We run automated warehouses and need a four-axis delta picking robot, ceiling-mounted in its own free-standing steel gantry. It moves mixed goods between totes and conveyors in halls whose roofs cannot carry load.

1. Volume: 40 a year. Middle-priced: cost matters, but so does uptime.
2. Rate: 3,000 picks an hour with cartons and bags up to 1 kg, held by their top face only.
3. Payload: 8 kg at the flange for other tools, centre of gravity within 100 mm of it. Flange to ISO 9409-1-31.5-4-M5.
4. Reach: the gripping face covers a circle 1.4 m across, from 0.85 to 1.15 m above the floor, and sets goods down at any heading.
5. Placing accuracy: ±2 mm.
6. Space: within 3.3 m in length, width and height. Each side keeps an opening 1.8 m wide and 1.8 m high for conveyors.
7. Mass: the robot at most 140 kg, for our hoist; with its gantry at most 2 tonnes.
8. Floor: ordinary concrete, up to 10 mm out of level.
9. Supply: our cabinet holds the controller and four servo drives, 400 V three-phase, for 9.75 kW of motors in all. It also gives 24 V. Compressed air comes at 6 bar in an 8 mm line.
10. Environment: dry, dusty with carton fibre, 5 to 40 °C, two shifts.
11. Safety: the arms stay up when power fails, and one person on the floor can free them.
12. Service: wearing parts are changed on site with hand tools.
13. Maker: a machine builder with machining, plate and tube cutting, welding and painting. Outside suppliers offer castings, forgings, mouldings, printing, composites, sheet metal, springs, electronics and drive components.

---

## What 1.2 seconds a pick asks for

3,000 picks an hour leave 1.2 s each. A 0.8 m crossing at 2.5 g takes 2√(0.8/24.5) = 0.36 s and peaks at 4.4 m/s. Two crossings leave about 0.5 s for lifting, gripping and release.

I take two load cases: 1 kg of goods at 2.5 g for daily work, and 8 kg at 3 g (235 N) as the structural peak.

## Reaching the circle from the roof

Three fixed shoulder drives swing 600 mm arms. Each arm carries a pair of 1,300 mm rods, which keeps the platform level. The shoulders lie 2.6 m above the floor.

| Choice | Alternative | Why it loses |
|---|---|---|
| 1,300 rods | 1,000 rods | At 700 off centre they swing asin(700/1,000) = 44°; the ball joints give 41° |
| Head at 2.7 m | 300 lower | The tool shaft leans atan(700/695) = 45.2°; its joints stop at 45° |
| Tool motor on the roof | Motor on the platform | The motor alone weighs 3.1 kg, over a third of the payload, and its cables would move |
| Base 50 thick in the middle, 20 outside | 50 all over | 0.40 m² × 30 mm × 2,700 kg/m³ adds 32 kg: 147 kg in all |
| Bolted gantry | One welded cage | A box nearly 3 m each way to paint and ship |

With 1,300 rods the working circle grows to 1.6 m, where the rods swing asin(800/1,300) = 38°.

## Shoulder torque, from motor to bolts

A 3 kW motor gives 9.55 Nm at 3,000 rpm. Through 38.5:1 that is 368 Nm before losses and 467°/s, or 4.9 m/s at the elbow. At 50:1 the elbow would reach only 3.8 m/s.

The planetary reducer is rated 340 Nm, 530 peak, and its taper roller bearings carry the arm directly. Holding weight and payload should take about 104 Nm at worst, an estimate to be tested.

At 530 Nm:
- Eleven M8 screws on a 63 mm circle each see 530/(11 × 0.0315) = 1.5 kN of shear. At friction 0.1 that takes 15 kN of clamping; class 12.9 gives about 29.
- Four M10 screws hold each bracket. The outer ones see 530 × 0.060/(2 × (0.060² + 0.022²)) = 3.9 kN.

The base plate is thick where these moments enter.

## Arms and rods that must not lag

The arm is an open truss, 136 deep at the hub, 74 at the tip and 44 wide. Its solid chords are 16 thick. The elbow force, 530/0.6 = 883 N, bends each chord across the 144 mm window: 442 × 72/1,877 = 17 MPa. Pull adds 6, and side load from rods swung 38° adds 690 × 495/10,325 = 33. That is 56 of the 160 MPa or so that 7075 endures, so stiffness against side load and twist sets the chords; only the struts are thinned.

The rods are Ø24 × 18 carbon tubes. One buckles at π² × 130,000 × 11,100/1,300² = 8.4 kN.

## Ball joints that run dry

Grease would collect carton fibre, so Ø22 steel balls run dry in acetal cups. Springs at each end of a pair pull the rods together: two of 20 + 3.7 × 22 = 101 N. Cup and holder reach 3 mm past the ball's middle, which gives the rod force a straight wall to bear on. The stud neck is Ø12: 1,000 N across the ball gives 1,000 × 10.7/170 = 63 MPa before notch effects. If its collar lifts, the Ø7.9 thread relief sees 1,000 × 21.5/48.4 = 444 MPa, so the tightening torque must be worked out before release.

## Turning goods from the roof

A 750 W motor and 10:1 gearbox turn the tool through two universal joints and a telescopic ball spline. The joints are in phase, so their ripples cancel.

Half a turn in 0.3 s needs 140 rad/s². For 8 kg centred 100 mm off the axis that is 0.08 × 140 = 11 Nm. The drive gives 22 Nm, 60 peak.

The telescope works from 987 to 1,588 mm, with a polyurethane buffer 55 mm beyond each end.

## Holding a carton by its top

A Ø55 bellows cup sits on a sprung stem with 25 mm of stroke, which absorbs uneven heights. Moving 1 kg sideways at 2.5 g with friction 0.5 needs 24.5/0.5 + 9.8 = 59 N. A Ø42 cup is rated 107 N at 0.9 bar, and 72 N on a leaky carton at 0.6. That is 1.2 times the need where porous board asks for 2. The Ø55 cup gives 72 × (55/42)² = 123 N, 2.1 times the need. It is 30 mm high and may stand at most 8 mm taller, to keep the reach at 1.15 m. It takes longer to evacuate than a Ø42 cup and needs a wider top face. Twice the need is 118 N, so it must still be measured whether 0.6 bar holds under the wider cup, where more board leaks.

## A gantry that lets the head down from above

The head lies on three seats in the roof, so nobody holds it up while bolting. Two pins locate it and twelve M12 bolts fix it from below.

Columns and beams are 150 × 6 tube. Knee braces cut the columns' free length from 2,475 to about 1,750 mm, which makes them (2,475/1,750)³ = 2.8 times as stiff in sway.

## Materials and processes at 40 a year

| Pieces | Material | Process | What it asks of the shape |
|---|---|---|---|
| Gantry tubes | S235 | Sawn, welded, painted | A vent hole in each closed tube |
| Gantry plates | S235 | Plasma or laser cut | Flat outlines; plasma-cut edges ground |
| Base plate, brackets, motor adapters, connector box | 6061 | Milled | Rounded inside corners |
| Arms, elbow blocks, platform, lugs | 7075 | Milled | Access from two sides |
| Cup holders | 7075 | Turned, milled | Round body, open scoop |
| Ball studs | 420 stainless | Turned from tempered bar, polished | Radii at the neck |
| Cups, rollers, guide disc | Acetal | Turned | Round forms |
| Drive shaft, tube plug | 42CrMo4 | Turned, milled | Keyseats open to the side |
| Clamp bush, stop collar | C45 | Turned | Through bores |
| Spindle | 420 stainless | Turned, milled | Seats in one chucking |
| Sleeve, ferrule, rings | 6061 | Turned | Sockets open at an end |
| Drive covers | PC-ABS V0 | Injection moulded | 3 mm wall, 1.5° draft, 3° shut-off at the mouth |

Motors, reducers, universal joints, ball spline, carbon tubes, tool changer and ejector are bought.

## Cables stay still; the vacuum hose moves

All four motors are fixed, so their cables never flex. They run over the base to a connector box with one power and one encoder socket per motor. The ejector also stays on the base. Its Ø8 hose pays out from three coils, follows one arm and rod, and loops at the elbow. A thin line returns the vacuum to the switch. An 80 mm fan cools each shoulder drive inside its cover.

## Building it and reaching what wears

The gantry is erected, levelled on jacking screws and shims, and anchored. The head is built, wired and tried on a bench, then lowered in. Telescope, platform and rods follow; the springs are hooked on after each pair of rods. The tool and then the vacuum hose go on last.

Unhooking the springs frees a rod, and its cups push out from behind. Six screws open the telescope's top, where the guide disc and inner buffer come out. The pendant's battery pack is changed on the floor with a screwdriver.

## Against the brief

| Need | Verdict |
|---|---|
| 40 a year, middle price | Not costed; a mould for 120 covers a year is the doubtful item |
| 3,000 picks an hour, 1 kg | To be tested: bags above all, and whether 0.6 bar holds under the Ø55 cup on porous cartons |
| 8 kg at the flange | To be tested. At 3 g the worst corner should ask about 565 Nm, so the 530 Nm limit slows that move |
| ISO flange | Met: 31.5 circle, four M5, 20 recess, 5 mm pin |
| Reach and heading | Met: 1.6 m circle, 0.81 to 1.16 m high, ±180° |
| ±2 mm | To be tested, once ramps and settling time are worked out: 8 kg may lag 9 mm |
| 3.3 m each way | Met: 2.98 × 2.98 × 2.99 m |
| Openings | Met: 2.02 m between floor plates; braces stay above 2.1 m over the 1.8 m way |
| Mass | Met by estimate: 115 kg robot, 1,710 kg in all |
| Floor | Met for level: 24 mm of anchor thread above the nut for shims. The anchors' load in the concrete is still to be calculated |
| Supply | Met: 3 × 3 + 0.75 = 9.75 kW; 24 V: 0.75 + 2 = 2.75 A of 5; 6 bar at an 8 mm port |
| Dust and heat | To be tested |
| Arms held, freed from the floor | Spring brakes, to be tested. A pendant on a 4 m cord frees one arm at a time; the arm sinks, so a trial must show that one person can also hold the platform. On the cabinet's 24 V alone the pendant would be dead in a full power cut, so it carries a battery of its own, which the fans and the ejector cannot drain: when new, 0.7 Ah/0.8 A = 0.9 hours of one open brake. It is one more part to renew |
| Service | Met for cups, springs and telescope buffers; not yet for the air ring's O-rings: the spindle's press fit needs a hand puller, still to be designed |

These weak spots stay open:
- With 8 kg at 3 g the load may lag about 9 mm at the edge, so heavy tools need gentler ramps there.
- Near the middle of the circle the telescope's buffers touch before any arm stop can act. The controller must keep the platform in its envelope, even in jogging; the buyer has yet to confirm it.
- Just above that envelope a rod can touch a seat's corner, which must be cut back.
- Dry cups wear, and nothing senses it; I plan yearly renewal, but at 3,000 × 16 = 48,000 picks a day a wear test must set the interval.

design.py (build123d, millimetres) builds the pieces and their assembly, and ends with product, the parts list, where each made piece names the folder of its shop programs. Its other words: bodies: what moves as one, the first standing still; joins: how the copies of a body hold; joints: a tree, each at 0 in the pose drawn; stops: copies that meet at the end of a range; loops: pins that close a linkage; couples: gears, screws, belts and cables; springs: their two ends; cables: drawn only; order: each copy with the way it comes from, and how far; show: about six seconds of the product at work; stands: false if it is held, hung or bolted down; mounted: what a wall, door or bench holds; yearly: how many are made in a year; spec: the ratings, loads, sizes and flows of such a product; drives: what moves each axis; tools: tool points with their payload; unit: two parts of one bought reducer or screw. Part 1 of 4:

FILE: design.py
"""Four-axis delta picking robot, hung in the roof of its steel gantry."""
import functools
import math

from build123d import *


# ---------------------------------------------------------------- kinematics
SHOULDER_Z = 2600  # shoulder axes above the floor
SHOULDER_R = 150
UPPER_ARM = 600
FOREARM = 1300
PAIR = 110  # between the two balls of a pair
WRIST_R = 95
AZIMUTHS = (0, 120, 240)
SHOULDER_RANGE = (-32, 96.5)  # of each shoulder, from the horizontal, positive downward
# As on every delta, the linkage doesn't reach all combinations of the three: the controller, in jogging too, keeps the platform in this envelope.
# There the telescope is 987 to 1588 long, 55 short of either buffer (932 and 1643), its joints bend 39 degrees at most and the rods swing 38 to the side.
ENVELOPE = ((1600, 1020), (1600, 1370), (800, 1570))  # diameter, and depth of the lower balls under the shoulders
SHOULDER_RATIO, TOOL_RATIO = 38.5, 10
PLATFORM_AT = Vector(487, 45, 1490)  # middle of the six lower balls, over the tote
UPPER_JOINT = Vector(0, 0, 2590)
LOWER_JOINT_UP = 23

# ---------------------------------------------------------------- threads and fits
G18 = 9.728  # G1/8 pipe thread, ISO 228
PITCH = {3: 0.5, 4: 0.7, 5: 0.8, 6: 1, 7: 0.75, 8: 1.25, G18: 0.907, 10: 1.5, 12: 1.75, 16: 2, 18: 1, 20: 2.5}
GLAND_PITCH = 1.5
CLEAR = {3: 3.4, 4: 4.5, 5: 5.5, 6: 6.6, 8: 9, 10: 11, 12: 13.5, 16: 18, 20: 22}
HEAD = {3: 5.5, 4: 7, 5: 8.5, 6: 10, 8: 13, 10: 16, 12: 18}  # ISO 4762
LEAD = 0.5  # lead-in chamfer
SLIP = 0.04  # off the shaft of a pilot
BOND = 0.1  # off the shaft of a bonded joint
DOWEL_PRESS = 0.02  # off the reamer of the hole that keeps a dowel
DOWEL_FLOAT, DOWEL_SLIP = 1, 0.02  # of two dowels one locates in a reamed hole; the other only clocks, in a slot so much longer and wider
EDGE = 0.3  # broken edge
SHORT = 0.2  # off an end that must not seat before the shoulder does
# Parallel keys to DIN 6885, with the shaft that each sits in and the depth of its seat
GEAR_KEY = dict(shaft=16, width=5, length=20, seat=3)
YOKE_KEY = dict(shaft=14, width=5, length=16, seat=3)
NUT_KEY = dict(shaft=23, width=4, length=40, seat=2.5)
STEM_KEY = dict(shaft=10, width=3, length=25, seat=1.8)
KEY_CLEAR = 0.3  # over a key's back

# ---------------------------------------------------------------- gantry
SPAN = 2500
TUBE, TUBE_WALL = 150, 6
DRESSED = 0.5  # cut edges are ground off before welding, for the hand and the paint
VENT_HOLE, VENT_AT = 6, 100  # lets the hot air out of a welded tube
FLOOR_PLATE, FLOOR_T, ANCHORS, ANCHOR_H, ANCHOR_WASHER = 480, 20, 410, 70, 3
PLINTH, PLINTH_WALL, PLINTH_H = 300, 10, 130
FOOT, FOOT_T, FOOT_BOLTS = 350, 25, 270
GUSSET_W, GUSSET_H, GUSSET_NOSE, RIB_T = 70, 175, 10, 12
PAD_T = 20
CAP, CAP_BOLTS = 230, 194
BRACE, BRACE_WALL, BRACE_RISE = 110, 5, 725
BRACE_PAD, BRACE_BOLTS = (230, 148), (196, 128)
ROOF_Z = 2715  # underside of the beams, and the robot's mounting face
CROSS_Y = 800
RAIL_X = (-750, 880)
END_CAP, END_CAP_T = 144, 6
SEAT_T = 15
SEAT = dict(width=760, edge=480, far=CROSS_Y + TUBE / 2 - 15, corner=150, bolts=510, window=610)  # front and rear
SIDE_SEAT = dict(width=600, edge=440, far=-RAIL_X[0] + TUBE / 2 - 15, corner=90, bolts=472, window=595)
SEAT_WINDOW = (150, 90)
SEAT_BOLTS, MOUNT_WASHER = (-120, -40, 40, 120), 2.5
SEAT_PIN, SEAT_PIN_HOLE, SEAT_PIN_IN = 10, 10.2, 12  # the head is lowered with its two pins into holes in the seats
SEAT_EARTH, EARTH_TAP = (185, 560), 9
SEAT_RIB, SEAT_RIB_H, SEAT_RIB_CORNER, SEAT_RIB_AT = 200, 135, 60, 230
FOOT_Z = FLOOR_T + PLINTH_H + FOOT_T
COLUMN_Z = FOOT_Z + FOOT_T
COLUMN = ROOF_Z - 2 * PAD_T - COLUMN_Z
BEAMS = dict(side=SPAN + TUBE, cross=SPAN - TUBE, rail=2 * CROSS_Y - TUBE, stub=SPAN / 2 - CROSS_Y - TUBE)
COLUMN_TIES = (395, 900, 1390, 1825, 2080)
SIDE_BEAM_TIES, CROSS_BEAM_TIES = (-1050, -100, 600), (1080, 620)

# ---------------------------------------------------------------- base plate
BASE_T = 20
BASE_TOP = ROOF_Z + BASE_T
TAB_W, TAB_Y, SIDE_TAB_X = 300, 545, 505
NOTCH_R, NOTCH_W, WING_R = 162, 40, 250  # the notch that a rising arm swings into
CORE_R, CORE_T, CORE_BORE, CORE_FRONT, CORE_FILLET, CORE_CORNER = 230, 50, 130, -85, 10, 3  # the thick middle, which takes the drives' torque
CORE_TOP = ROOF_Z + CORE_T
LIFTING_HOLE, LIFTING_TAP = (-120, 190), 22  # beside each drive, for an M12 eye bolt
CENTRE_HOLE = 60
POWER_HOLE, SIGNAL_HOLE = 30, 20  # the plugs pass through
# A fan blows down through the plate onto each reducer and motor, and the air leaves by the cover's vent; a key reaches the clamp hub through the same hole
FAN, FAN_H, FAN_HOLE, FAN_SCREWS, FAN_Z, FAN_BAY, GUARD_T = 80, 25, 76, 71.5, 152, 44, 1.6
BASE_EARTH = (275, 330)
STOP_PAD, STOP_PAD_R, STOP_SCREWS, STOP_PAD_BACK = (70, 50, 15), 127, (-18, 18), 3

# ---------------------------------------------------------------- shoulder drive; z runs from the arm's middle toward the motor
DROP = ROOF_Z - SHOULDER_Z
OUTPUT_Z = 22
BRACKET_Z, BRACKET_T, BRACKET_R = 26, 25, 73
BRACKET_SCREWS, BRACKET_DOWELS = (-60, -22, 22, 60), (-41, 41)
ZERO_PIN, ZERO_R = 6, 62  # a pin through hub and bracket holds the arm at 0 degrees while its encoder is set
REDUCER_Z = BRACKET_Z + BRACKET_T
REDUCER_PILOT, REDUCER_FLANGE, REDUCER_FLANGE_T, REDUCER_PCD, REDUCER_BOLTS = 110, 145, 8, 133, 8
REDUCER_BODY, REDUCER_L, REAR_PILOT, REAR_PCD = 120, 57, 76, 94
OUTPUT_D, OUTPUT_PCD, OUTPUT_BORE, OUTPUT_HOLES = 80, 63, 40, 12  # rim, bolt circle and pilot of ISO 9409-1-63, with M8 screws
ADAPTER_Z = REDUCER_Z + REDUCER_L
ADAPTER_T, ADAPTER_RECESS, ADAPTER_SEAT = 38, 4, 20
CLAMP_X, CLAMP_Z = 18, 18  # the clamp hub's screw and its access plug
MOTOR_Z = ADAPTER_Z + ADAPTER_T
# 3 kW and 750 W servo motors: flange, pilot, bolt circle and shaft in usual servo sizes
BIG = dict(side=120, pilot=110, pcd=145, bolt=8, shaft=22, out=55, flange=12, stack=150, brake=182, length=215, power=70, signal=198)
SMALL = dict(side=80, pilot=70, pcd=90, bolt=5, shaft=19, out=35, flange=8, stack=98, brake=122, length=150, power=50, signal=136)
SOCKET_H = 12
POWER_PLUG, SIGNAL_PLUG, PLUG_L, PLUG_IN, PLUG_NUT = dict(d=26, thread=23), dict(d=16, thread=12), 36, 8, 7  # M23 and M12

# ---------------------------------------------------------------- drive cover
COVER_WALL, DRAFT = 3, 1.5
COVER_BLEND = COVER_WALL / 2  # in each inside corner; the wall's other side has one wall more
MOUTH_R, SHUT_OFF = BRACKET_R + 0.6, 3  # the mouth round the bracket; the mould's halves shut on each other along its edge, which leans so far
LEAN = math.tan(math.radians(DRAFT))
COLLAR_W, COLLAR_END = 96.5, 84  # half widths and ends are those at the rim
WAIST_W, WAIST_END, WAIST_STEP, FLARE = 88, 180, 3, 0.24  # behind the step, the round flares into the square hood
BAND_Y, BAND_END, BAND_BEND, BAND_EDGE = (82, 48), (350, 356), (8, 30), (6, 10)  # the two bands under the plate, which bend down into collar and waist
HOOD_W, HOOD_Y, HOOD_END, HOOD_CORNER, HOOD_EDGE = 72, -81, 384, 22, 14
CHIN_Z, CHIN_Y = 262, -61  # the slope that carries the vent
COVER_BOSS, INSERT_HOLE, INSERT_L, COVER_SCREWS = 10, 6, 8, [(x, z) for z in (100, 325) for x in (-90, 90)]
VENT, VENT_T, VENT_SCREWS = (102, 96), 1, (90, 84)
VENT_FIELDS, VENT_SLOT, VENT_PITCH, VENT_ROWS = ((-24, 28), (17, 42)), 3, 6, 14  # middle and width of each field of slots
CHIN_ANGLE = math.degrees(math.atan2(CHIN_Y - HOOD_Y, HOOD_END - CHIN_Z))
VENT_PLANE = Pos(0, HOOD_Y, CHIN_Z) * Rot(90 - CHIN_ANGLE, 0, 0) * Pos(0, 53, 0)

# ---------------------------------------------------------------- upper arm
ARM_W, ARM_CHORD, ARM_WEB, ARM_BEVEL = 44, 16, 20, 2  # the chords are solid bars, which take the sideways load and the twist; only the struts are thinned
HUB_R, TIP_X, TIP_R = 68, 564, 37
HUB_RECESS, HUB_RECESS_DEPTH, HUB_BORE, HUB_SPIGOT = 92, 18, 30, 6
HUB_DOWEL, HUB_DOWEL_IN, HUB_DOWEL_OUT, DIAMOND = 8, 15, 9, (6, 11)  # the spigot centres the hub; a diamond pin, relieved toward the axis, only clocks it
KNOCK_OUT = 5  # the pin is pressed down to a shoulder, and driven out through this hole
WINDOWS, WINDOW_R, POCKET_R = ((104, 222), (238, 382), (398, 534)), 10, 6.5
ELBOW_DROP = 36  # the balls lie under the truss's centre line
ELBOW_X = math.sqrt(UPPER_ARM**2 - ELBOW_DROP**2)
ELBOW_LEAN = math.degrees(math.asin(ELBOW_DROP / UPPER_ARM))
TENON_L, TENON_W, TENON_PLAY = 24, 32, 0.06  # the block's cheeks lie flush with the arm, and its bolts close them on the tenon
BLOCK_CROWN, BLOCK_HEEL, CHEEK_L = 578, 10, TENON_L - SHORT
BLOCK_BOLTS = [(TIP_X - TENON_L / 2, y) for y in (-21, 0, 21)]
BOSS_R, STUD_OUT = 12, 20
BOSS_W = PAIR - 2 * STUD_OUT
ARM_TIES, SLACK = ((150, 1), (165, -1), (295, -1), (325, -1)), 130  # along the arm, on the upper or the lower chord

# ---------------------------------------------------------------- forearm
BALL, BALL_PLAY = 22, 0.06
NECK, NECK_BLEND, NECK_FLARE = 12, 3, 5  # two radii lead from the ball into the collar, with no corner: the neck bends both ways on every pick
STUD_COLLAR, STUD_FLATS, STUD_D, STUD_THREAD, STUD_COVE = 18, 16, 10, 18, 3
CUP_D, CUP_PEG, CUP_PEG_END, CUP_HOLE, CUP_PRESS = 26, 8, 14.3, 5, 0.08
CUP_SKIRT = 3  # cup and holder both reach past the ball's middle, so that the rod's force bears on a straight wall with metal behind it
HOLDER_D, HOLDER_L, HOLDER_FLAT = 30, 110, 28
ROD_D, ROD_BORE, ROD_FROM = 24, 18, 45  # the tube is bonded deep into its holder, and the spring pin passes through both
PIN_AT, PIN_D, PIN_PRESS, PIN_L, PIN_TAP = 78, 6, 0.03, 60, 10
ROLLER_D, ROLLER_HUB, ROLLER_BORE, ROLLER_L, ROLLER_RIM, ROLLER_GROOVE = 14, 9.2, 6.1, 14.6, 2, 2.5
ROLLER_Y = PIN_L / 2 - 0.2 - ROLLER_L
SPRING_Y = ROLLER_Y + ROLLER_L - ROLLER_RIM - ROLLER_GROOVE / 2
SPRING_WIRE, SPRING_LEG = 2, 16
ROD_TIES = (190, 560, 720, 870, 1020)

# ---------------------------------------------------------------- axis 4
RING_D, RING_T, RING_SPIGOT, RING_PCD = 124, 12, 4, 106
GEAR_D, GEAR_L, GEAR_PILOT, GEAR_PCD, GEAR_SHAFT, GEAR_OUT, GEAR_ADAPTER = 88, 50, 50, 74, 16, 39, 43
GEAR_Z = BASE_TOP + RING_T
GEAR_CLAMP_X, GEAR_CLAMP_Z, GEAR_CLAMP_SEAT = 14.5, 24, 5
BUSH_D, BUSH_L, BUSH_SLIT, BUSH_SCREW_X, BUSH_SCREWS, BUSH_SEAT, BUSH_TAP = 40, 60, 2, 13, (15, 45), 7, 17
BUSH_Z = GEAR_Z - GEAR_OUT - BUSH_L / 2 - 1
YOKE_D, YOKE_L, YOKE_THROAT, YOKE_BORE, YOKE_SOCKET, YOKE_KEY_Z = 32, 40, 18, YOKE_KEY["shaft"], 20, 30  # DIN 808
YOKE_SLIT, YOKE_SCREW_Y, YOKE_SCREWS, YOKE_SEAT = 1.5, 11, (24, 34), 4  # its clamp hub
EAR_IN, EAR_W, TRUNNION = 11.5, 11, 7
SHAFT_TOP = GEAR_Z - GEAR_OUT - 2 - UPPER_JOINT.Z
SHAFT_KEY_Z = SHAFT_TOP - 14
TELE_D, TELE_BORE, TELE_FROM = 30, 27, 48
# The tube is bonded into a ferrule, which is screwed to the plug: guide disc, collar and buffer come out at this end
FERRULE_D, FERRULE_END, FERRULE_NOSE, FERRULE_T, PLUG_D, PLUG_PCD, PLUG_SCREWS, PLUG_PIN = 34, 84, 2, 6, 48, 40, 6, 3
SLEEVE_AT, SLEEVE_D, SLEEVE_L, SLEEVE_SOCKET, SLEEVE_TURN = 762, 42, 110, 41, -120
GLUE_PORT_Z, GLUE_PORT_FLAT = 18, 20.5  # the epoxy is injected here, and a screw closes the port
BREATHER = 5  # the air that the shaft pumps
NUT_D, NUT_L, NUT_FLAT, NUT_SCREWS = 23, 65, 9.5, (-20, 20)  # ball spline bush 15, long type
NUT_CLIP, NUT_CLIP_W, NUT_GREASE = 24.1, 1.3, 2  # a DIN 472 circlip keeps it in
NUT_END = SLEEVE_SOCKET + NUT_L
NIPPLE_Z, NIPPLE_FLAT = SLEEVE_SOCKET + NUT_L / 2, 20
SPLINE_D, SPLINE_BORE, SPLINE_L = 15, 5, 843
DISC_D, DISC_T, DISC_BORE, DISC_VENT, DISC_PCD = 26.6, 5, 12, 3, 19
# A slow overrun ends on a polyurethane ring at either end of the stroke: between steel collar and stop washer, or between sleeve and lower yoke
BUFFER_L, BUFFER_BORE, INNER_BUFFER, OUTER_BUFFER = 20, 14.8, 24, 32
STOP_FLANGE, STOP_NECK, STOP_NECK_H, STOP_BORE, DISC_PLAY, STOP_WASHER = 3, 14, 2, 8.2, 0.1, (30, 17, 3)
DISC_FLOAT = 0.4  # under the head of the screw, which bears on the collar alone
STOP_COLLAR_L = STOP_FLANGE + STOP_NECK_H + DISC_T + DISC_FLOAT
TUBE_END = SLEEVE_AT + SLEEVE_SOCKET - STOP_WASHER[2]

# ---------------------------------------------------------------- platform; z from the plane of the balls
DECK_TOP, DECK_T, DECK_R, DECK_FLAT, DECK_LIP, DECK_LIP_BORE = -26, 17, 52, 45, 2, 41
DECK_Z = DECK_TOP - DECK_T
LUG_W, LUG_KNEE, LUG_HEEL, LUG_BEND, LUG_SEAT, LUG_SCREWS = 52, 60, 72, 7, 57, (-18, 18)
LUG_DOWEL, LUG_DOWELS = 6, (-7.5, 7.5)  # two dowels clock each lug against the twist of its pair of rods
LUG_SCREW_Z = DECK_Z + DECK_T / 2
BEARING_BORE, BEARING_D, BEARING_W, BEARING_RING, BEARING_BOSS = 20, 47, 20.6, 30, 58  # 3204, two rows
BEARING_Z = DECK_Z + 2
BEARING_TOP = BEARING_Z + BEARING_W
AIR_D, AIR_T, AIR_BORE, AIR_FLAT, AIR_PCD, AIR_SEAT, AIR_RELIEF, AIR_WAY, AIR_AZIMUTH = 72, 16, 25.1, 33, 58, 11, DECK_LIP_BORE, 4, 60
AIR_Z = DECK_Z - AIR_T / 2
SEAL_D, SEAL_CORD, SEAL_GROOVE, SEAL_GROOVE_W, SEAL_Z = 25, 1.5, 27.5, 2.15, (AIR_Z - 5, AIR_Z + 5)
FLANGE_D, FLANGE_T, FLANGE_PCD, FLANGE_RECESS, FLANGE_RECESS_DEPTH, FLANGE_PIN = 40, 7, 31.5, 20, 3, 5  # ISO 9409-1-31.5-4-M5
FLANGE_Z = DECK_Z - AIR_T - 1 - FLANGE_T
SPINDLE_BORE, CLIP_GROOVE, CLIP_GROOVE_W = 6, 19, 1.3
AIR_GROOVE, AIR_GROOVE_W, AIR_GROOVE_FLOOR = 22, 7, 2  # its flanks slope, for the O-ring to pass
FACE_SEAL, FACE_SEAL_H = 16, 1.2  # between spindle and changer
TOOL_ZERO, TOOL_ZERO_R, TOOL_ZERO_AT, TOOL_ZERO_DEPTH = 4, 19, 225, 6  # a pin through a notch in the flange into the air ring is the zero of axis 4

# ---------------------------------------------------------------- suction tool
MASTER_D, MASTER_T, TOOL_PLATE_D, TOOL_PLATE_T = 63, 11, 70, 7
TOOL_TOP = FLANGE_Z - MASTER_T - TOOL_PLATE_T
POST_D, POST_GRID, POST_TAP = 8, (56, 24), 13
POST_FLATS, FLATS_L, SOLE_HUB, SOLE_HUB_H = 7, 8, 26, 12
FRAME, FRAME_R, MID_Z, MID_T, SOLE_Z, SOLE_T = (70, 38), 6, -172, 14, -318, 6
MID_SLOT = 20  # open to the front: the filter is unscrewed and taken out through it
UPPER_POST, LOWER_POST = TOOL_TOP - MID_Z - MID_T, MID_Z - SOLE_Z - SOLE_T
UPPER_STUD, LOWER_STUD = TOOL_PLATE_T - 0.5, MID_T + 9
GUIDE_D, GUIDE_L, GUIDE_THREAD, GUIDE_COLLAR, GUIDE_COLLAR_H, GUIDE_FLATS = 16, 68, 18, 22, 5, 19
STEM_D, STEM_PLAY, STEM_BORE, STEM_L, STEM_TAP, STROKE = STEM_KEY["shaft"], 0.06, 4, 129, 9, 25
STEM_SHOULDER, STEM_RELIEF, STEM_KEY_Z, STEM_KEY_PLAY = 12, (9.5, 2), 74, 0.1  # the shoulder ends the stroke, and a feather key turns the cup
STEM_OUT = 54  # under the sole plate
STEM_Z = SOLE_Z - STEM_OUT
# The stem hangs on its guide by a stop of its own: a polyurethane ring under a support washer and a DIN 471 circlip
STEM_BUFFER, STEM_WASHER, STEM_CLIP, STEM_GROOVE, STEM_GROOVE_W = (16, 9.8, 3), (16, 10, 1.2), (13.2, 1), 9.6, 1.1
STEM_BUFFER_Z = STEM_OUT + GUIDE_L
STEM_CLIP_Z = STEM_BUFFER_Z + STEM_BUFFER[2] + STEM_WASHER[2]
STEM_SPRING = dict(wire=1.3, outer=15, active_coils=14, free_length=84, fitted_length=STEM_OUT)  # 21 N as fitted, 38 N at the end of the stroke
NIPPLE_L, SUCKER_D, SUCKER_H, SUCKER_LIP = 20, 55, 30, 1.5
FILTER_OUT, ELBOW_H, ELBOW_OUT = MID_Z - 10, 12, 16

# ---------------------------------------------------------------- connector box, board and ejector
BOX, BOX_WALL, BOX_FLOOR, BOX_POST, BOX_R, LID_T = (280, 100, 64), 8, 4, 7, 8.5, 3
BOX_AT = Pos(146, 440, BASE_TOP)  # a key passes between its glands to the cover screw
BOX_COLUMNS, POWER_Z, SIGNAL_Z = (-110, -74, -38, -2), 45, 20
BOX_EARTHS = [Plane((BOX[0] / 2, s * 20, 25), (0, s, 0), (1, 0, 0)).location for s in (-1, 1)]
LUG_T, EARTH_LUG, CORE_LUG = 1, dict(length=20, barrel=5.6, lead=4), dict(length=16, barrel=4.2, lead=3)  # ring terminals for 6 and 1.5 mm2
EARTH_BAR_W, EARTH_BAR_TOP, EARTH_BAR_END, EARTH_ASIDE = 14, 10, 24, -14  # a rib on the floor, its top left bare, with a screw beside each motor's column and one for the lid
LID_EARTH = (16, -24)
AUX_X, FAN_COLUMNS = 30, (58, 86, 114)
MOTOR_COLUMNS = (3, 2, 0, 1)  # of motors 1 to 4: each has its power socket on top and its encoder's straight under it
TOOL_PLUG, SUPPLY_PLUG = dict(thread=17), dict(thread=12, key=4)  # M17 for the small drive of axis 4 and L-coded M12 for 24 V: neither mates with its neighbours
BOX_SCREWS = [(x, y) for x in (-92, 14) for y in (-25, 25)]
LID_SCREWS = [(x * (BOX[0] / 2 - BOX_POST), y * (BOX[1] / 2 - BOX_POST)) for x in (-1, 1) for y in (-1, 1)]
BOARD, BOARD_T, BOARD_X, BOARD_SCREWS, SPACER = (92, 68), 1.6, 80, (84, 60), 8
CHANNELS, BRAKE_ROW, SUPPLY_AT, PENDANT_HEADER, HEADER_H = (-15, 0, 15, 30), 23, (-34, 19), (-18, -26), 7  # the board's keyed headers
FAN_HEADERS = [(x, -26) for x in (6, 17, 28)]
PENDANT, PENDANT_Z, PENDANT_MAGNET, CORD_D = (70, 150, 70), 1240, (30, 5), 6  # the brake release, with a battery behind its switches; it comes off its column to where the platform is held
GLAND_L = {20: 26, 12: 22}
EJECTOR, EJECTOR_AT, EJECTOR_SCREWS = (80, 24, 56), Pos(208, 222, BASE_TOP) * Rot(0, 0, -90), (-47, 47)
SADDLE, SADDLE_Z = (16, 50, 45), 34
SADDLE_WAYS, HOSE_WAYS = {11: -10, 6: 12, 4: -20}, {8: 12, 4: -10}  # each cable's diameter and its place across the clamp
SADDLES = [Pos(x, y, CORE_TOP) * Rot(0, 0, heading) for x, y, heading in ((74, -125, 80), (105, 65, 80), (-135, 40, 30), (-30, 190, 70))]
HOSE_CLAMP = Pos(246, 99, BASE_TOP) * Rot(0, 0, -60)  # on the edge of the first arm's notch
SPIRAL_D, SPIRAL_PITCH, SPIRAL_TURNS = 50, 9, 3  # the hose's self-retracting length, which pays out 350 as the arm goes down

UP = (Align.CENTER, Align.CENTER, Align.MIN)
DOWN = (Align.CENTER, Align.CENTER, Align.MAX)


# ================================================================ features
def polar(r, degrees):
    return r * math.cos(math.radians(degrees)), r * math.sin(math.radians(degrees))


def circle_of(pcd, count, start=0.0):
    return [polar(pcd / 2, start + 360 * k / count) for k in range(count)]


def grid_of(x, y=None):
    return [(a * x / 2, b * (y or x) / 2) for a, b in ((1, 1), (-1, 1), (-1, -1), (1, -1))]


def facing(point, z, x=None):
    return Plane(point, x_dir=x, z_dir=z).location


def on_top(points, z):
    return [Pos(x, y, z) for x, y in points]


def underneath(points, z):
    return [Pos(x, y, z) * Rot(180, 0, 0) for x, y in points]


def core(d, pitch=None):
    return round(d - (pitch or PITCH[d]), 1)


def drilled(places, d, depth):
    with Locations(*places):
        Cylinder(d / 2, depth, align=DOWN, mode=Mode.SUBTRACT)


def tapped(places, d, depth):
    """A blind thread; the tap drill goes three pitches further."""
    drilled(places, core(d), depth + 3 * PITCH[d])
    drilled(places, d, depth)


def lead_in(places, d, size=LEAD):
    with Locations(*places):
        Cone(d / 2, d / 2 + size, size, align=DOWN, mode=Mode.SUBTRACT)


def dowel_slots(places, d):
    """Each lies along its x, which points to the other dowel."""
    with BuildSketch() as slot:
        SlotOverall(d + DOWEL_FLOAT, d + DOWEL_SLIP)
    return Sketch([place * slot.face() for place in places])


def dress(body):
    """Breaks the cut edges at both ends along z."""
    levels = body.edges().group_by(Axis.Z)
    chamfer(levels[0] + levels[-1], DRESSED)


def disc(d, z0, z1, mode=Mode.ADD):
    with Locations((0, 0, z0)):
        Cylinder(d / 2, z1 - z0, align=UP, mode=mode)


def half_section(points):
    """A closed (radius, z) outline to revolve; a third number is the radius of the arc that ends there."""
    with BuildSketch(Plane.XZ) as sketch:
        with BuildLine():
            for a, b in zip(points, [*points[1:], points[0]]):
                RadiusArc(a[:2], b[:2], b[2]) if len(b) > 2 else Line(a[:2], b[:2])
        make_face()
    return sketch.sketch


def solid_section(outside):
    return half_section([(0, outside[0][1]), *outside, (0, outside[-1][1])])


def hexagon(across, z0, z1):
    with BuildSketch(Plane.XY.offset(z0)) as sketch:
        RegularPolygon(across / 2, 6, major_radius=False)
    extrude(sketch.sketch, z1 - z0)


def spanner_flats(across, top, length):
    with Locations(*[(s * (across / 2 + 2), 0, top) for s in (1, -1)]):
        Box(4, 2 * across, length, align=DOWN, mode=Mode.SUBTRACT)


def parallel_key(key, mode=Mode.ADD):
    """On the -x side of its upright shaft, about z = 0."""
    with BuildSketch(Plane.YZ.offset(key["seat"] - key["shaft"] / 2)) as outline:
        SlotOverall(key["length"], key["width"], rotation=90)
    return extrude(outline.sketch, -key["width"], mode=mode)


def keyseat(key, place):
    add(place * parallel_key(key, Mode.PRIVATE), mode=Mode.SUBTRACT)


def keyway_depth(key):
    """From the axis."""
    return key["shaft"] / 2 - key["seat"] + key["width"] + KEY_CLEAR


def keyway(key, length, place=Pos(), play=0.0):
    with Locations(place):
        Box(keyway_depth(key), key["width"] + play, length, align=(Align.MAX, Align.CENTER, Align.MIN), mode=Mode.SUBTRACT)


def tangent(point, centre, r, side):
    """Where a line from the point touches the circle."""
    dx, dy = point[0] - centre[0], point[1] - centre[1]
    x, y = polar(r, math.degrees(math.atan2(dy, dx) + side * math.acos(r / math.hypot(dx, dy))))
    return centre[0] + x, centre[1] + y


# ================================================================ frames of the mechanism
def shoulder_angle(azimuth, platform):
    """The arm's angle under the horizontal that brings the platform there."""
    out = Vector(*polar(1, azimuth))
    reach = platform + out * (WRIST_R - SHOULDER_R) - Vector(0, 0, SHOULDER_Z)
    spread = (UPPER_ARM**2 + reach.length**2 - FOREARM**2) / (2 * UPPER_ARM * math.hypot(reach.dot(out), reach.Z))
    return math.degrees(math.atan2(-reach.Z, reach.dot(out)) - math.acos(spread))


def spot(place, x=0.0, y=0.0, z=0.0):
    return (place * Pos(x, y, z)).position


def way(place, x, y, z):
    return (spot(place, x, y, z) - place.position).normalized()


ANGLES = [shoulder_angle(a, PLATFORM_AT) for a in AZIMUTHS]
DRIVES = [Rot(0, 0, a) * Pos(SHOULDER_R, 0, SHOULDER_Z) * Rot(90, 0, 0) for a in AZIMUTHS]
ARMS = [d * Rot(0, 0, ELBOW_LEAN - a) for d, a in zip(DRIVES, ANGLES)]
PLATFORM = Pos(PLATFORM_AT)
LUGS = [PLATFORM * Rot(0, 0, a) * Rot(90, 0, 0) for a in AZIMUTHS]
ELBOW_BALLS = [a * facing((ELBOW_X, -ELBOW_DROP, s * PAIR / 2), (0, 0, -s), (1, 0, 0)) for a in ARMS for s in (1, -1)]
WRIST_BALLS = [g * facing((WRIST_R, 0, s * PAIR / 2), (0, 0, -s), (1, 0, 0)) for g in LUGS for s in (1, -1)]


def rod_frame(elbow, wrist):
    """At the elbow ball: z runs down the rod, x points to the other rod of the pair."""
    along, inward = (wrist.position - elbow.position).normalized(), way(elbow, 0, 0, 1)
    return facing(elbow.position, along, inward - along * inward.dot(along))


RODS = [rod_frame(e, w) for e, w in zip(ELBOW_BALLS, WRIST_BALLS)]
ROD_ENDS = [r * end for r in RODS for end in (Pos(), Pos(0, 0, FOREARM) * Rot(180, 0, 0))]
SPRING_ENDS = [(spot(RODS[2 * i], 0, s * SPRING_Y, z), spot(RODS[2 * i + 1], 0, -s * SPRING_Y, z), way(RODS[2 * i], 0, 1, 0))
               for i in range(3) for z in (PIN_AT, FOREARM - PIN_AT) for s in (1, -1)]
LOWER_JOINT = PLATFORM_AT + Vector(0, 0, LOWER_JOINT_UP)
SHAFT_LENGTH = (LOWER_JOINT - UPPER_JOINT).length
SHAFT_WAY = (LOWER_JOINT - UPPER_JOINT).normalized()
FIXED_PIN = Vector(0, 1, 0)  # trunnions of the two upright yokes
SHAFT_PIN = SHAFT_WAY.cross(FIXED_PIN).normalized()  # trunnions of the two yokes on the telescope, in phase
TELESCOPE = facing(UPPER_JOINT, SHAFT_WAY, SHAFT_PIN)
SPLINE_Z = SHAFT_LENGTH - YOKE_L + YOKE_SOCKET - SPLINE_L
YOKES = [facing(UPPER_JOINT, (0, 0, 1), FIXED_PIN), TELESCOPE, facing(LOWER_JOINT, -SHAFT_WAY, SHAFT_PIN), facing(LOWER_JOINT, (0, 0, -1), FIXED_PIN)]
CROSSES = [facing(p, FIXED_PIN.cross(SHAFT_PIN), FIXED_PIN) for p in (UPPER_JOINT, LOWER_JOINT)]
MOTORS = [d * Pos(0, 0, MOTOR_Z) for d in DRIVES]
TOOL_MOTOR = Pos(0, 0, GEAR_Z + GEAR_L + GEAR_ADAPTER)
CORNERS = [Rot(0, 0, 90 * k) * Pos(SPAN / 2, SPAN / 2, 0) for k in range(4)]
BRACES = [c * Rot(0, 0, a) * Pos(TUBE / 2 + 2 * PAD_T, 0, ROOF_Z - 2 * PAD_T - BRACE_RISE) for c in CORNERS for a in (180, 270)]
BRACE_ENDS = [b * end for b in BRACES for end in (Rot(0, -90, 0), Pos(BRACE_RISE, 0, BRACE_RISE))]  # z points into the gantry's pad
SEATS = [Pos(TAB_W / 2, 0, ROOF_Z) * Rot(0, 0, a) for a in (180, 0)] + [Pos(0, 0, ROOF_Z) * Rot(0, 0, 90)]  # y points away from the robot
SEAT_KINDS = (SEAT, SEAT, SIDE_SEAT)


def plan(places):
    return [(p.position.X, p.position.Y) for p in places]


def over_drives(points):
    """Points (x, z) of each drive, as they lie on the base plate."""
    return plan(d * Pos(x, 0, z) for d in DRIVES for x, z in points)


MOUNT_HOLES = plan(s * Pos(x, kind["bolts"]) for s, kind in zip(SEATS, SEAT_KINDS) for x in SEAT_BOLTS)
BRACKET_HOLES = over_drives([(x, BRACKET_Z + BRACKET_T / 2) for x in BRACKET_SCREWS])
DOWEL_HOLES = over_drives([(x, BRACKET_Z + BRACKET_T / 2) for x in BRACKET_DOWELS])
BASE_SLOTS = [place * Rot(0, 0, -a) for place, a in zip(underneath(DOWEL_HOLES[1::2], 0), AZIMUTHS)]
COVER_HOLES = over_drives(COVER_SCREWS)
STOP_HOLES = over_drives([(STOP_PAD_R - SHOULDER_R + x, 0) for x in STOP_SCREWS])
POWER_HOLES = over_drives([(0, MOTOR_Z + BIG["power"])])
SIGNAL_HOLES = over_drives([(0, MOTOR_Z + BIG["signal"])])
FANS = [Rot(0, 0, a) * Pos(SHOULDER_R, -FAN_Z, BASE_TOP) for a in AZIMUTHS]
FAN_HOLES = plan(fan * Pos(x, y) for fan in FANS for x, y in grid_of(FAN_SCREWS))
LIFTING_HOLES = over_drives([LIFTING_HOLE])
PIN_HOLES = plan(s * Pos(0, SEAT["bolts"]) for s in SEATS[:2])
RING_HOLES = circle_of(RING_PCD, 4)
BOX_HOLES = plan(BOX_AT * Pos(x, y) for x, y in BOX_SCREWS)
EJECTOR_HOLES = plan(EJECTOR_AT * Pos(x, 0) for x in EJECTOR_SCREWS)
BASE_TAP, BASE_DOWEL_DEPTH, BASE_SPOTS = 12, 14, {10: 18, 5: 11}


# ================================================================ gantry
def square_tube(side, wall, length):
    with BuildPart() as tube:
        with BuildSketch():
            RectangleRounded(side, side, 2 * wall)
            RectangleRounded(side - 2 * wall, side - 2 * wall, wall, mode=Mode.SUBTRACT)
        extrude(amount=length)
        drilled([facing((side / 2, 0, length - VENT_AT), (1, 0, 0))], VENT_HOLE, wall)
    return tube.part


def bolted_plate(size, thickness, holes, d):
    with BuildPart() as plate:
        with BuildSketch():
            RectangleRounded(*size, 4)
        extrude(amount=thickness)
        dress(plate)
        drilled(on_top(holes, thickness), d, thickness)
    return plate.part


JACK_HOLES = circle_of(ANCHORS, 4)  # for M16 jacking screws, while the gantry is levelled on shims


def make_floor_plate():
    with BuildPart() as plate:
        add(bolted_plate((FLOOR_PLATE, FLOOR_PLATE), FLOOR_T, grid_of(ANCHORS), CLEAR[16]))
        drilled(on_top(JACK_HOLES, FLOOR_T), 16, FLOOR_T)
    return plate.part


def make_plinth():
    return square_tube(PLINTH, PLINTH_WALL, PLINTH_H)


def make_plinth_plate():
    return bolted_plate((FOOT, FOOT), FOOT_T, grid_of(FOOT_BOLTS), 20)


def make_foot():
    return bolted_plate((FOOT, FOOT), FOOT_T, grid_of(FOOT_BOLTS), CLEAR[20])


def make_column():
    return square_tube(TUBE, TUBE_WALL, COLUMN)


def make_gusset():
    with BuildPart() as gusset:
        with BuildSketch():
            Polygon((0, 0), (GUSSET_W, 0), (GUSSET_W, GUSSET_NOSE), (GUSSET_NOSE, GUSSET_H), (0, GUSSET_H), align=None)
        extrude(amount=RIB_T)
    return gusset.part


def make_column_cap():
    return bolted_plate((CAP, CAP), PAD_T, grid_of(CAP_BOLTS), CLEAR[12])


def make_corner_pad():
    return bolted_plate((CAP, CAP), PAD_T, grid_of(CAP_BOLTS), 12)


def make_brace_plate():
    return bolted_plate(BRACE_PAD, PAD_T, grid_of(*BRACE_BOLTS), CLEAR[10])


def make_brace_pad():
    return bolted_plate(BRACE_PAD, PAD_T, grid_of(*BRACE_BOLTS), 10)


BRACE_L = BRACE_RISE * math.sqrt(2)


def make_brace():
    with BuildPart() as brace:
        with BuildSketch(Plane.XY.offset(-BRACE)):
            RectangleRounded(BRACE, BRACE, 2 * BRACE_WALL)
            RectangleRounded(BRACE - 2 * BRACE_WALL, BRACE - 2 * BRACE_WALL, BRACE_WALL, mode=Mode.SUBTRACT)
        extrude(amount=BRACE_L + 2 * BRACE)
        split(bisect_by=Plane((0, 0, 0), z_dir=(1, 0, 1)))
        split(bisect_by=Plane((0, 0, BRACE_L), z_dir=(1, 0, -1)))
        drilled([facing((BRACE / 2, 0, VENT_AT), (1, 0, 0))], VENT_HOLE, BRACE_WALL)
    return brace.part


def roof_beam(length):
    with BuildPart() as beam:
        add(square_tube(TUBE, TUBE_WALL, length))
        dress(beam)
    return beam.part


def make_side_beam():
    return roof_beam(BEAMS["side"])


def make_cross_beam():
    return roof_beam(BEAMS["cross"])


def make_rail_beam():
    return roof_beam(BEAMS["rail"])


def make_stub_beam():
    return roof_beam(BEAMS["stub"])


def make_end_cap():
    with BuildPart() as cap:
        with BuildSketch():
            RectangleRounded(END_CAP, END_CAP, 1.5 * TUBE_WALL)
        extrude(amount=END_CAP_T)
    return cap.part


def seat_plate(width, edge, far, corner, bolts, window):
    with BuildPart() as seat:
        with BuildSketch() as outline:
            with Locations((0, (edge + far) / 2)):
                Rectangle(width, far - edge)
            chamfer(outline.vertices().group_by(Axis.Y)[0], corner)
            with Locations((0, window)):
                RectangleRounded(*SEAT_WINDOW, 8, mode=Mode.SUBTRACT)
        extrude(amount=SEAT_T)
        dress(seat)
        drilled(on_top([(x, bolts) for x in SEAT_BOLTS], SEAT_T), CLEAR[12], SEAT_T)
    return seat.part


def make_seat():
    with BuildPart() as seat:
        add(seat_plate(**SEAT))
        drilled([Pos(0, SEAT["bolts"], SEAT_T)], SEAT_PIN_HOLE, SEAT_T)
        tapped(on_top([SEAT_EARTH], SEAT_T), 5, EARTH_TAP)
    return seat.part


def make_side_seat():
    return seat_plate(**SIDE_SEAT)


def make_seat_rib():
    with BuildPart() as rib:
        with BuildSketch() as outline:
            Rectangle(SEAT_RIB, SEAT_RIB_H, align=(Align.MIN, Align.MIN))
            chamfer(outline.vertices().group_by(Axis.X)[-1].sort_by(Axis.Y)[-1], SEAT_RIB_CORNER)
        extrude(amount=RIB_T)
    return rib.part


# ================================================================ head
def base_outline():
    """Three tabs that lie on the roof's seats, with a notch for each arm between them."""
    right, rear, front = (plan(Rot(0, 0, a) * Pos(r, w) for r, w in ((WING_R, -BRACKET_Z), (NOTCH_R, -BRACKET_Z), (NOTCH_R, NOTCH_W))) for a in AZIMUTHS)
    side = -front[0][1]
    with BuildSketch() as outline:
        Polygon((0, -TAB_Y), (TAB_W, -TAB_Y), (TAB_W, -230), *right, (TAB_W, 120), (TAB_W, TAB_Y), (0, TAB_Y), (0, 300), *rear,
                (-260, side), (-SIDE_TAB_X, side), (-SIDE_TAB_X, -side), *front, (0, -280), align=None)
        fillet(outline.vertices(), 9)
    return outline.sketch


def base_core():
    """The thick middle, with a bay for each fan and a well for the drive of axis 4."""
    with BuildSketch() as middle:
        Circle(CORE_R)
        add(base_outline(), mode=Mode.INTERSECT)
        Circle(CORE_BORE / 2, mode=Mode.SUBTRACT)
        with Locations(*[Rot(0, 0, a) * Pos(SHOULDER_R - FAN_BAY, FAN_BAY - FAN_Z) for a in AZIMUTHS]):
            RectangleRounded(CORE_R, CORE_R, CORE_FILLET, align=(Align.MIN, Align.MAX), mode=Mode.SUBTRACT)
        with Locations((0, CORE_FRONT)):
            RectangleRounded(CORE_R, CORE_R, CORE_FILLET, align=(Align.MAX, Align.MAX), mode=Mode.SUBTRACT)
        fillet(middle.vertices().filter_by(lambda v: math.hypot(v.X, v.Y) > CORE_R - 0.1 or (v.X < -SHOULDER_R and v.Y < CORE_FRONT + 0.1)), CORE_CORNER)
    return middle.sketch


BASE_TAPS = ((RING_HOLES, 6), ([*BOX_HOLES, *plan([HOSE_CLAMP]), BASE_EARTH], 5), (EJECTOR_HOLES + FAN_HOLES, 4))
BASE_OPENINGS = (([(0, 0)], CENTRE_HOLE), (POWER_HOLES, POWER_HOLE), (SIGNAL_HOLES, SIGNAL_HOLE), (plan(FANS), FAN_HOLE))


def make_base_plate():
    with BuildPart() as base:
        extrude(base_outline(), BASE_T)
        extrude(base_core(), CORE_T)
        chamfer(base.edges().group_by(Axis.Z)[-1], EDGE)
        drilled(underneath(MOUNT_HOLES, 0), 12, BASE_T)
        drilled(underneath(PIN_HOLES, 0), SEAT_PIN - DOWEL_PRESS, BASE_T)
        drilled(underneath(DOWEL_HOLES[::2], 0), 8, BASE_DOWEL_DEPTH)
        extrude(dowel_slots(BASE_SLOTS, 8), -BASE_DOWEL_DEPTH, mode=Mode.SUBTRACT)
        tapped(underneath(STOP_HOLES, 0), 5, BASE_TAP)
        for points, d in ((BRACKET_HOLES, 10), (COVER_HOLES, 5)):
            drilled(on_top(points, BASE_T), CLEAR[d], BASE_T)
            drilled(on_top(points, CORE_T), BASE_SPOTS[d], CORE_T - BASE_T)
        for points, d in BASE_OPENINGS:
            drilled(on_top(points, BASE_T), d, BASE_T)
        for points, d in BASE_TAPS:
            tapped(on_top(points, BASE_T), d, BASE_TAP)
        tapped(on_top(plan(SADDLES), CORE_T), 5, BASE_TAP)
        tapped(on_top(LIFTING_HOLES, CORE_T), 12, LIFTING_TAP)
        lead_in(on_top(LIFTING_HOLES, CORE_T), 12)
    return base.part


def u_section(r, top):
    with BuildSketch() as section:
        with BuildLine():
            Polyline((r, 0), (r, top), (-r, top), (-r, 0))
            ThreePointArc((-r, 0), (0, -r), (r, 0))
        make_face()
    return section.sketch


REDUCER_HOLES = circle_of(REDUCER_PCD, REDUCER_BOLTS, 180 / REDUCER_BOLTS)
BRACKET_TAPS, BRACKET_DOWEL_DEPTH = {6: 15, 10: 23}, 12


def make_bracket():
    top = lambda xs: [facing((x, DROP, BRACKET_T / 2), (0, 1, 0)) for x in xs]
    with BuildPart() as bracket:
        extrude(u_section(BRACKET_R, DROP), BRACKET_T, dir=(0, 0, 1))
        disc(REDUCER_PILOT, 0, BRACKET_T, Mode.SUBTRACT)
        lead_in([Pos(0, 0, BRACKET_T)], REDUCER_PILOT)
        tapped(on_top(REDUCER_HOLES, BRACKET_T), 6, BRACKET_TAPS[6])
        drilled([Pos(0, -ZERO_R, BRACKET_T)], ZERO_PIN, BRACKET_T)
        tapped(top(BRACKET_SCREWS), 10, BRACKET_TAPS[10])
        drilled(top(BRACKET_DOWELS), 8 - DOWEL_PRESS, BRACKET_DOWEL_DEPTH + 1)
    return bracket.part


def motor_square(m):
    with BuildSketch() as square:
        Rectangle(m["side"], m["side"])
        Circle(m["pcd"] / 2 + m["bolt"], mode=Mode.INTERSECT)
    return square.sketch


REAR_HOLES = circle_of(REAR_PCD, 4, 45)
ADAPTER_TAP, PLUG_TAP = 17, 14


def make_motor_adapter():
    with BuildPart() as adapter:
        extrude(motor_square(BIG), ADAPTER_T)
        for place, d, depth in ((Pos(0, 0, ADAPTER_T), BIG["pilot"], ADAPTER_RECESS), (Rot(180, 0, 0), REAR_PILOT, ADAPTER_T)):
            drilled([place], d, depth)
            lead_in([place], d)
        drilled(on_top(REAR_HOLES, ADAPTER_T), CLEAR[6], ADAPTER_T)
        drilled(on_top(REAR_HOLES, ADAPTER_T), 11, ADAPTER_T - ADAPTER_SEAT)
        tapped(on_top(circle_of(BIG["pcd"], 4, 45), ADAPTER_T), 8, ADAPTER_TAP)
        access = [facing((CLAMP_X, BIG["side"] / 2, CLAMP_Z), (0, 1, 0))]
        drilled(access, core(12), BIG["side"] / 2 - CLAMP_X)
        drilled(access, 12, PLUG_TAP)
    return adapter.part


def drafted(half_width, y):
    """The cover's half width at a height, from that at its rim."""
    return half_width - (DROP - y) * LEAN


def round_floor(half_width, draft=DRAFT):
    r = half_width * math.cos(math.radians(draft)) - DROP * math.sin(math.radians(draft))
    x, y = polar(r, -draft)
    with BuildSketch() as section:
        with BuildLine():
            Polyline((x, y), (half_width, DROP), (-half_width, DROP), (-x, y))
            ThreePointArc((-x, y), (0, -r), (x, y))
        make_face()
    return section.sketch

def flat_floor(half_width, y):
    with BuildSketch() as section:
        Polygon((-drafted(half_width, y), y), (drafted(half_width, y), y), (half_width, DROP), (-half_width, DROP), align=None)
    return section.sketch


def tub(section, z0, z1):
    """A section between two end walls that lean in toward the floor."""
    extrude(Pos(0, 0, z0) * section, z1 - z0, dir=(0, 0, 1))
    for z, side in ((z0, 1), (z1, -1)):
        split(bisect_by=Plane((0, DROP, z), z_dir=(0, LEAN, side)))


def rear_corners(body):
    return [e for e in body.faces().sort_by(Axis.Z)[-1].edges() if abs(e.center().X) > 1]


def under_band(y, z, bend):
    """What is cut away under a band, seen from the side."""
    with BuildSketch(Plane.YZ) as recess:
        Polygon((y, z - (DROP - y) * LEAN), (y, HOOD_END), (-DROP, HOOD_END), (-DROP, z - 2 * DROP * LEAN), align=None)
        fillet(recess.vertices().group_by(Axis.X)[-1].sort_by(Axis.Y)[0], bend)
    return recess.sketch


def cover_step(k, inset):
    """The collar or the waist, with its band."""
    w, z0, z1, nose = ((COLLAR_W, BRACKET_Z, COLLAR_END, 10), (WAIST_W, COLLAR_END - 30, WAIST_END, 4))[k]
    with BuildPart() as step:
        tub(round_floor(w - inset), z0 + inset, BAND_END[k] - inset)
        extrude(under_band(BAND_Y[k] + inset, z1 - inset, BAND_BEND[k] + inset), w, both=True, mode=Mode.SUBTRACT)
        fillet([e for e in step.faces().sort_by(Axis.Z)[0].edges() if e.center().Y < DROP - 1], nose - inset)
        fillet(rear_corners(step), 14 - inset)
        fillet(step.edges().filter_by(lambda e: abs(e.center().Y - BAND_Y[k] - inset) < 0.01 and abs(e.center().X) > 1), BAND_EDGE[k] - inset)
    return step.part


def cover_hood(inset):
    with BuildPart() as hood:
        tub(flat_floor(HOOD_W - inset, HOOD_Y + inset), COLLAR_END - 20, HOOD_END - inset)
        split(bisect_by=Plane(VENT_PLANE).offset(-inset), keep=Keep.BOTTOM)
        fillet(rear_corners(hood), HOOD_CORNER - inset)
        fillet([e for e in hood.edges().filter_by(Axis.X) if abs(e.center().Z - CHIN_Z) < 1], 40 - inset)
        fillet([e for e in hood.edges() if e.bounding_box().max.Y < CHIN_Y + 5 and e.center().Z > COLLAR_END and (abs(e.center().X) > 1 or e.center().Z > HOOD_END - 15)], HOOD_EDGE - inset)
        loft([Pos(0, 0, z) * round_floor(WAIST_W - WAIST_STEP - inset + FLARE * (z - WAIST_END)) for z in (WAIST_END - 30, HOOD_END)], mode=Mode.INTERSECT)
        fillet([e for e in hood.edges(Select.NEW) if e.center().Y < 0 and e.center().Z > WAIST_END - 15], COVER_BLEND + COVER_WALL - inset)
    return hood.part


def cover_form(inset):
    """The cover's outer body, or the room in it: collar, waist and hood, stepped under two bands and blended where they meet."""
    with BuildPart() as form:
        add(cover_step(1, inset))
        for body in (cover_hood(inset), cover_step(0, inset)):
            add(body)
            fillet([e for e in form.edges(Select.NEW) if e.center().Y < DROP - 1], COVER_BLEND + inset)
    return form.part


def cover_mouth():
    return round_floor(MOUTH_R + DROP * math.tan(math.radians(SHUT_OFF)), SHUT_OFF)


VENT_HOLES = [VENT_PLANE * Pos(x, y) for x, y in grid_of(*VENT_SCREWS)]


def cover_shell():
    """The cover as it leaves the mould."""
    bosses, tall = [facing((x, DROP, z), (0, 1, 0), (x, 0, 0)) for x, z in COVER_SCREWS], DROP - BAND_Y[0] - COVER_WALL
    with BuildPart() as room:
        add(cover_form(COVER_WALL))
        with Locations(*bosses):
            Cone(COVER_BOSS / 2 + 0.4, COVER_BOSS / 2, tall + COVER_WALL + COVER_BLEND, align=DOWN, mode=Mode.SUBTRACT)
        fillet([e for e in room.edges(Select.NEW) if e.center().Y < DROP - 1], COVER_BLEND / 2)
        with Locations(*bosses):
            Cone(INSERT_HOLE / 2 - 0.3, INSERT_HOLE / 2, tall, align=DOWN)
    with BuildPart() as shell:
        add(cover_form(0))
        add(room.part, mode=Mode.SUBTRACT)
        extrude(Pos(0, 0, BRACKET_Z - 1) * cover_mouth(), 14, dir=(0, 0, 1), mode=Mode.SUBTRACT)
        for x, width in VENT_FIELDS:
            with BuildSketch(Plane(spot(VENT_PLANE, x) - Vector(0, 12, 0), (1, 0, 0), (0, 1, 0))) as window:
                RectangleRounded(width, VENT_ROWS * VENT_PITCH, 3)
            extrude(window.sketch, 26, taper=-DRAFT, mode=Mode.SUBTRACT)
    return shell.part


def make_drive_cover():
    with BuildPart() as cover:
        add(cover_shell())
        drilled(VENT_HOLES, CLEAR[3], COVER_WALL + 1)
    return cover.part


def make_vent_plate():
    with BuildPart() as vent:
        with BuildSketch():
            RectangleRounded(*VENT, 4)
            for x, width in VENT_FIELDS:
                with Locations((x, 0)), GridLocations(0, VENT_PITCH, 1, VENT_ROWS):
                    SlotOverall(width, VENT_SLOT, mode=Mode.SUBTRACT)
            with Locations(*grid_of(*VENT_SCREWS)):
                Circle(CLEAR[3] / 2, mode=Mode.SUBTRACT)
        extrude(amount=VENT_T)
    return vent.part


# ================================================================ upper arm
CHORD_ROOT = tangent((TIP_X, TIP_R), (0, 0), HUB_R, 1)
CHORD_ANGLE = math.degrees(math.atan2(CHORD_ROOT[1] - TIP_R, TIP_X - CHORD_ROOT[0]))
HUB_HOLES = circle_of(OUTPUT_PCD, OUTPUT_HOLES)  # the first takes the dowel
HUB_ZERO = polar(ZERO_R, -90 - ELBOW_LEAN)


def chord_y(x, inset=0.0):
    return TIP_R + (TIP_X - x) * math.tan(math.radians(CHORD_ANGLE)) - inset / math.cos(math.radians(CHORD_ANGLE))


def between_chords(x0, x1, inset):
    return (x0, -chord_y(x0, inset)), (x1, -chord_y(x1, inset)), (x1, chord_y(x1, inset)), (x0, chord_y(x0, inset))


def arm_outline():
    with BuildSketch() as outline:
        Circle(HUB_R)
        Polygon(*between_chords(CHORD_ROOT[0], TIP_X, 0), align=None)
    return outline.sketch


def arm_pocket():
    with BuildSketch() as pocket:
        Polygon(*between_chords(30, WINDOWS[-1][1], ARM_CHORD), align=None)
        Circle(HUB_R + 2, mode=Mode.SUBTRACT)
        fillet(pocket.vertices().filter_by(lambda v: v.X < HUB_R), POCKET_R)
        fillet(pocket.vertices().group_by(Axis.X)[-1], WINDOW_R)
    return pocket.sketch


def arm_windows():
    with BuildSketch() as windows:
        for x0, x1 in WINDOWS:
            Polygon(*between_chords(x0, x1, ARM_CHORD), align=None)
        fillet(windows.vertices(), WINDOW_R)
    return windows.sketch


def make_upper_arm():
    half = ARM_W / 2
    with BuildPart() as arm:
        extrude(arm_outline(), half, both=True)
        for side in (1, -1):
            extrude(Pos(0, 0, side * ARM_WEB / 2) * arm_pocket(), half, dir=(0, 0, side), mode=Mode.SUBTRACT)
        chamfer(arm.edges().filter_by(lambda e: abs(e.center().Z) > half - 0.01), ARM_BEVEL)
        extrude(arm_windows(), half, both=True, mode=Mode.SUBTRACT)
        with Locations(*[(TIP_X - TENON_L, 0, side * (TENON_W + half) / 2) for side in (1, -1)]):
            Box(TENON_L, 2 * HUB_R, half, align=(Align.MIN, Align.CENTER, Align.CENTER), mode=Mode.SUBTRACT)
        chamfer(arm.edges().group_by(Axis.X)[-1].filter_by(Axis.Y), LEAD)
        disc(OUTPUT_BORE - SLIP, OUTPUT_Z, OUTPUT_Z + HUB_SPIGOT)
        chamfer(arm.edges().sort_by(Axis.Z)[-1], LEAD)
        drilled(underneath([(0, 0)], -half), HUB_RECESS, HUB_RECESS_DEPTH)
        lead_in(underneath([(0, 0)], -half), HUB_RECESS, 3)
        disc(HUB_BORE, -half, OUTPUT_Z + HUB_SPIGOT, Mode.SUBTRACT)
        drilled(on_top(HUB_HOLES[1:], OUTPUT_Z), CLEAR[8], ARM_W)
        drilled(on_top(HUB_HOLES[:1], OUTPUT_Z), HUB_DOWEL - DOWEL_PRESS, HUB_DOWEL_IN)
        drilled(on_top(HUB_HOLES[:1], OUTPUT_Z), KNOCK_OUT, ARM_W)
        drilled(on_top([HUB_ZERO], half), ZERO_PIN, ARM_W)
        drilled(on_top(BLOCK_BOLTS, half), CLEAR[6], ARM_W)
    return arm.part


def block_outline():
    ball, crown = (ELBOW_X, -ELBOW_DROP), (BLOCK_CROWN, TIP_R)
    lower, heel, tip, upper = between_chords(TIP_X - CHEEK_L, TIP_X, 0)
    with BuildSketch() as outline:
        Polygon(lower, heel, tangent(heel, ball, BOSS_R, 1), ball, tangent(crown, ball, BOSS_R, -1), crown, tip, upper, align=None)
        with Locations(ball):
            Circle(BOSS_R)
        fillet(outline.vertices().sort_by_distance((*heel, 0))[0], BLOCK_HEEL)
    return outline.sketch


STUD_TAP = STUD_THREAD + 2


def boss_ends(x, y):
    return on_top([(x, y)], BOSS_W / 2) + underneath([(x, y)], -BOSS_W / 2)


def ball_bosses(x, y):
    """The cross bar that takes a ball stud in each end."""
    with Locations((x, y, 0)):
        Cylinder(BOSS_R - 1, BOSS_W)
    tapped(boss_ends(x, y), STUD_D, STUD_TAP)
    lead_in(boss_ends(x, y), STUD_D)


def make_elbow_block():
    with BuildPart() as block:
        extrude(block_outline(), ARM_W / 2, both=True)
        with Locations((TIP_X, 0, 0)):
            Box(TENON_L, 2 * HUB_R, TENON_W + TENON_PLAY, align=(Align.MAX, Align.CENTER, Align.CENTER), mode=Mode.SUBTRACT)
        drilled(on_top(BLOCK_BOLTS, ARM_W / 2), CLEAR[6], ARM_W)
        ball_bosses(ELBOW_X, -ELBOW_DROP)
    return block.part


# ================================================================ forearm
def thread_end(d, shoulder, tip, relief):
    """A male thread from its shoulder to its tip, with relief groove and chamfer."""
    s, root = math.copysign(1, tip - shoulder), round(d / 2 - 0.7 * PITCH[d], 2)
    return [(root, shoulder), (root, shoulder + s * relief), (d / 2, shoulder + s * relief), (d / 2, tip - s * (d / 2 - root)), (root, tip)]


BALL_R = (BALL - BALL_PLAY) / 2
NECK_Z = math.sqrt((BALL_R + NECK_BLEND) ** 2 - (NECK / 2 + NECK_BLEND) ** 2)
BALL_END = [v * BALL_R / (BALL_R + NECK_BLEND) for v in (NECK / 2 + NECK_BLEND, NECK_Z)]
STUD_COLLAR_Z = NECK_Z + math.sqrt(NECK_FLARE**2 - (NECK_FLARE - (STUD_COLLAR - NECK) / 2) ** 2)
STUD_BALL = [(0, -BALL_R), (BALL_R, 0, -BALL_R), (*BALL_END, -BALL_R)]
STUD_NECK = [(NECK / 2, NECK_Z, NECK_BLEND), (STUD_COLLAR / 2, STUD_COLLAR_Z, NECK_FLARE), (STUD_COLLAR / 2, STUD_OUT)]
STUD_TIP = thread_end(STUD_D, STUD_OUT, STUD_OUT + STUD_THREAD, STUD_COVE)[-2:]
STUD_ROOT, COVE_R = STUD_TIP[-1][0], STUD_COVE / 2
STUD_RELIEF = [(STUD_ROOT + COVE_R, STUD_OUT), (STUD_ROOT, STUD_OUT + COVE_R, COVE_R),
               (STUD_D / 2, STUD_OUT + COVE_R + math.sqrt(COVE_R**2 - (STUD_ROOT + COVE_R - STUD_D / 2) ** 2), COVE_R)]


def make_ball_stud():
    with BuildPart() as stud:
        revolve(half_section([*STUD_BALL, *STUD_NECK, *STUD_RELIEF, *STUD_TIP, (0, STUD_OUT + STUD_THREAD)]), Axis.Z)
        spanner_flats(STUD_FLATS, STUD_OUT, STUD_OUT - NECK_Z)
    return stud.part


PEG_R = (CUP_PEG + CUP_PRESS) / 2
CUP_OUTSIDE = [(PEG_R - 0.3, -CUP_PEG_END), (PEG_R, 0.3 - CUP_PEG_END), (PEG_R, -math.sqrt((CUP_D / 2) ** 2 - PEG_R**2)), (CUP_D / 2, 0, -CUP_D / 2), (CUP_D / 2, CUP_SKIRT)]
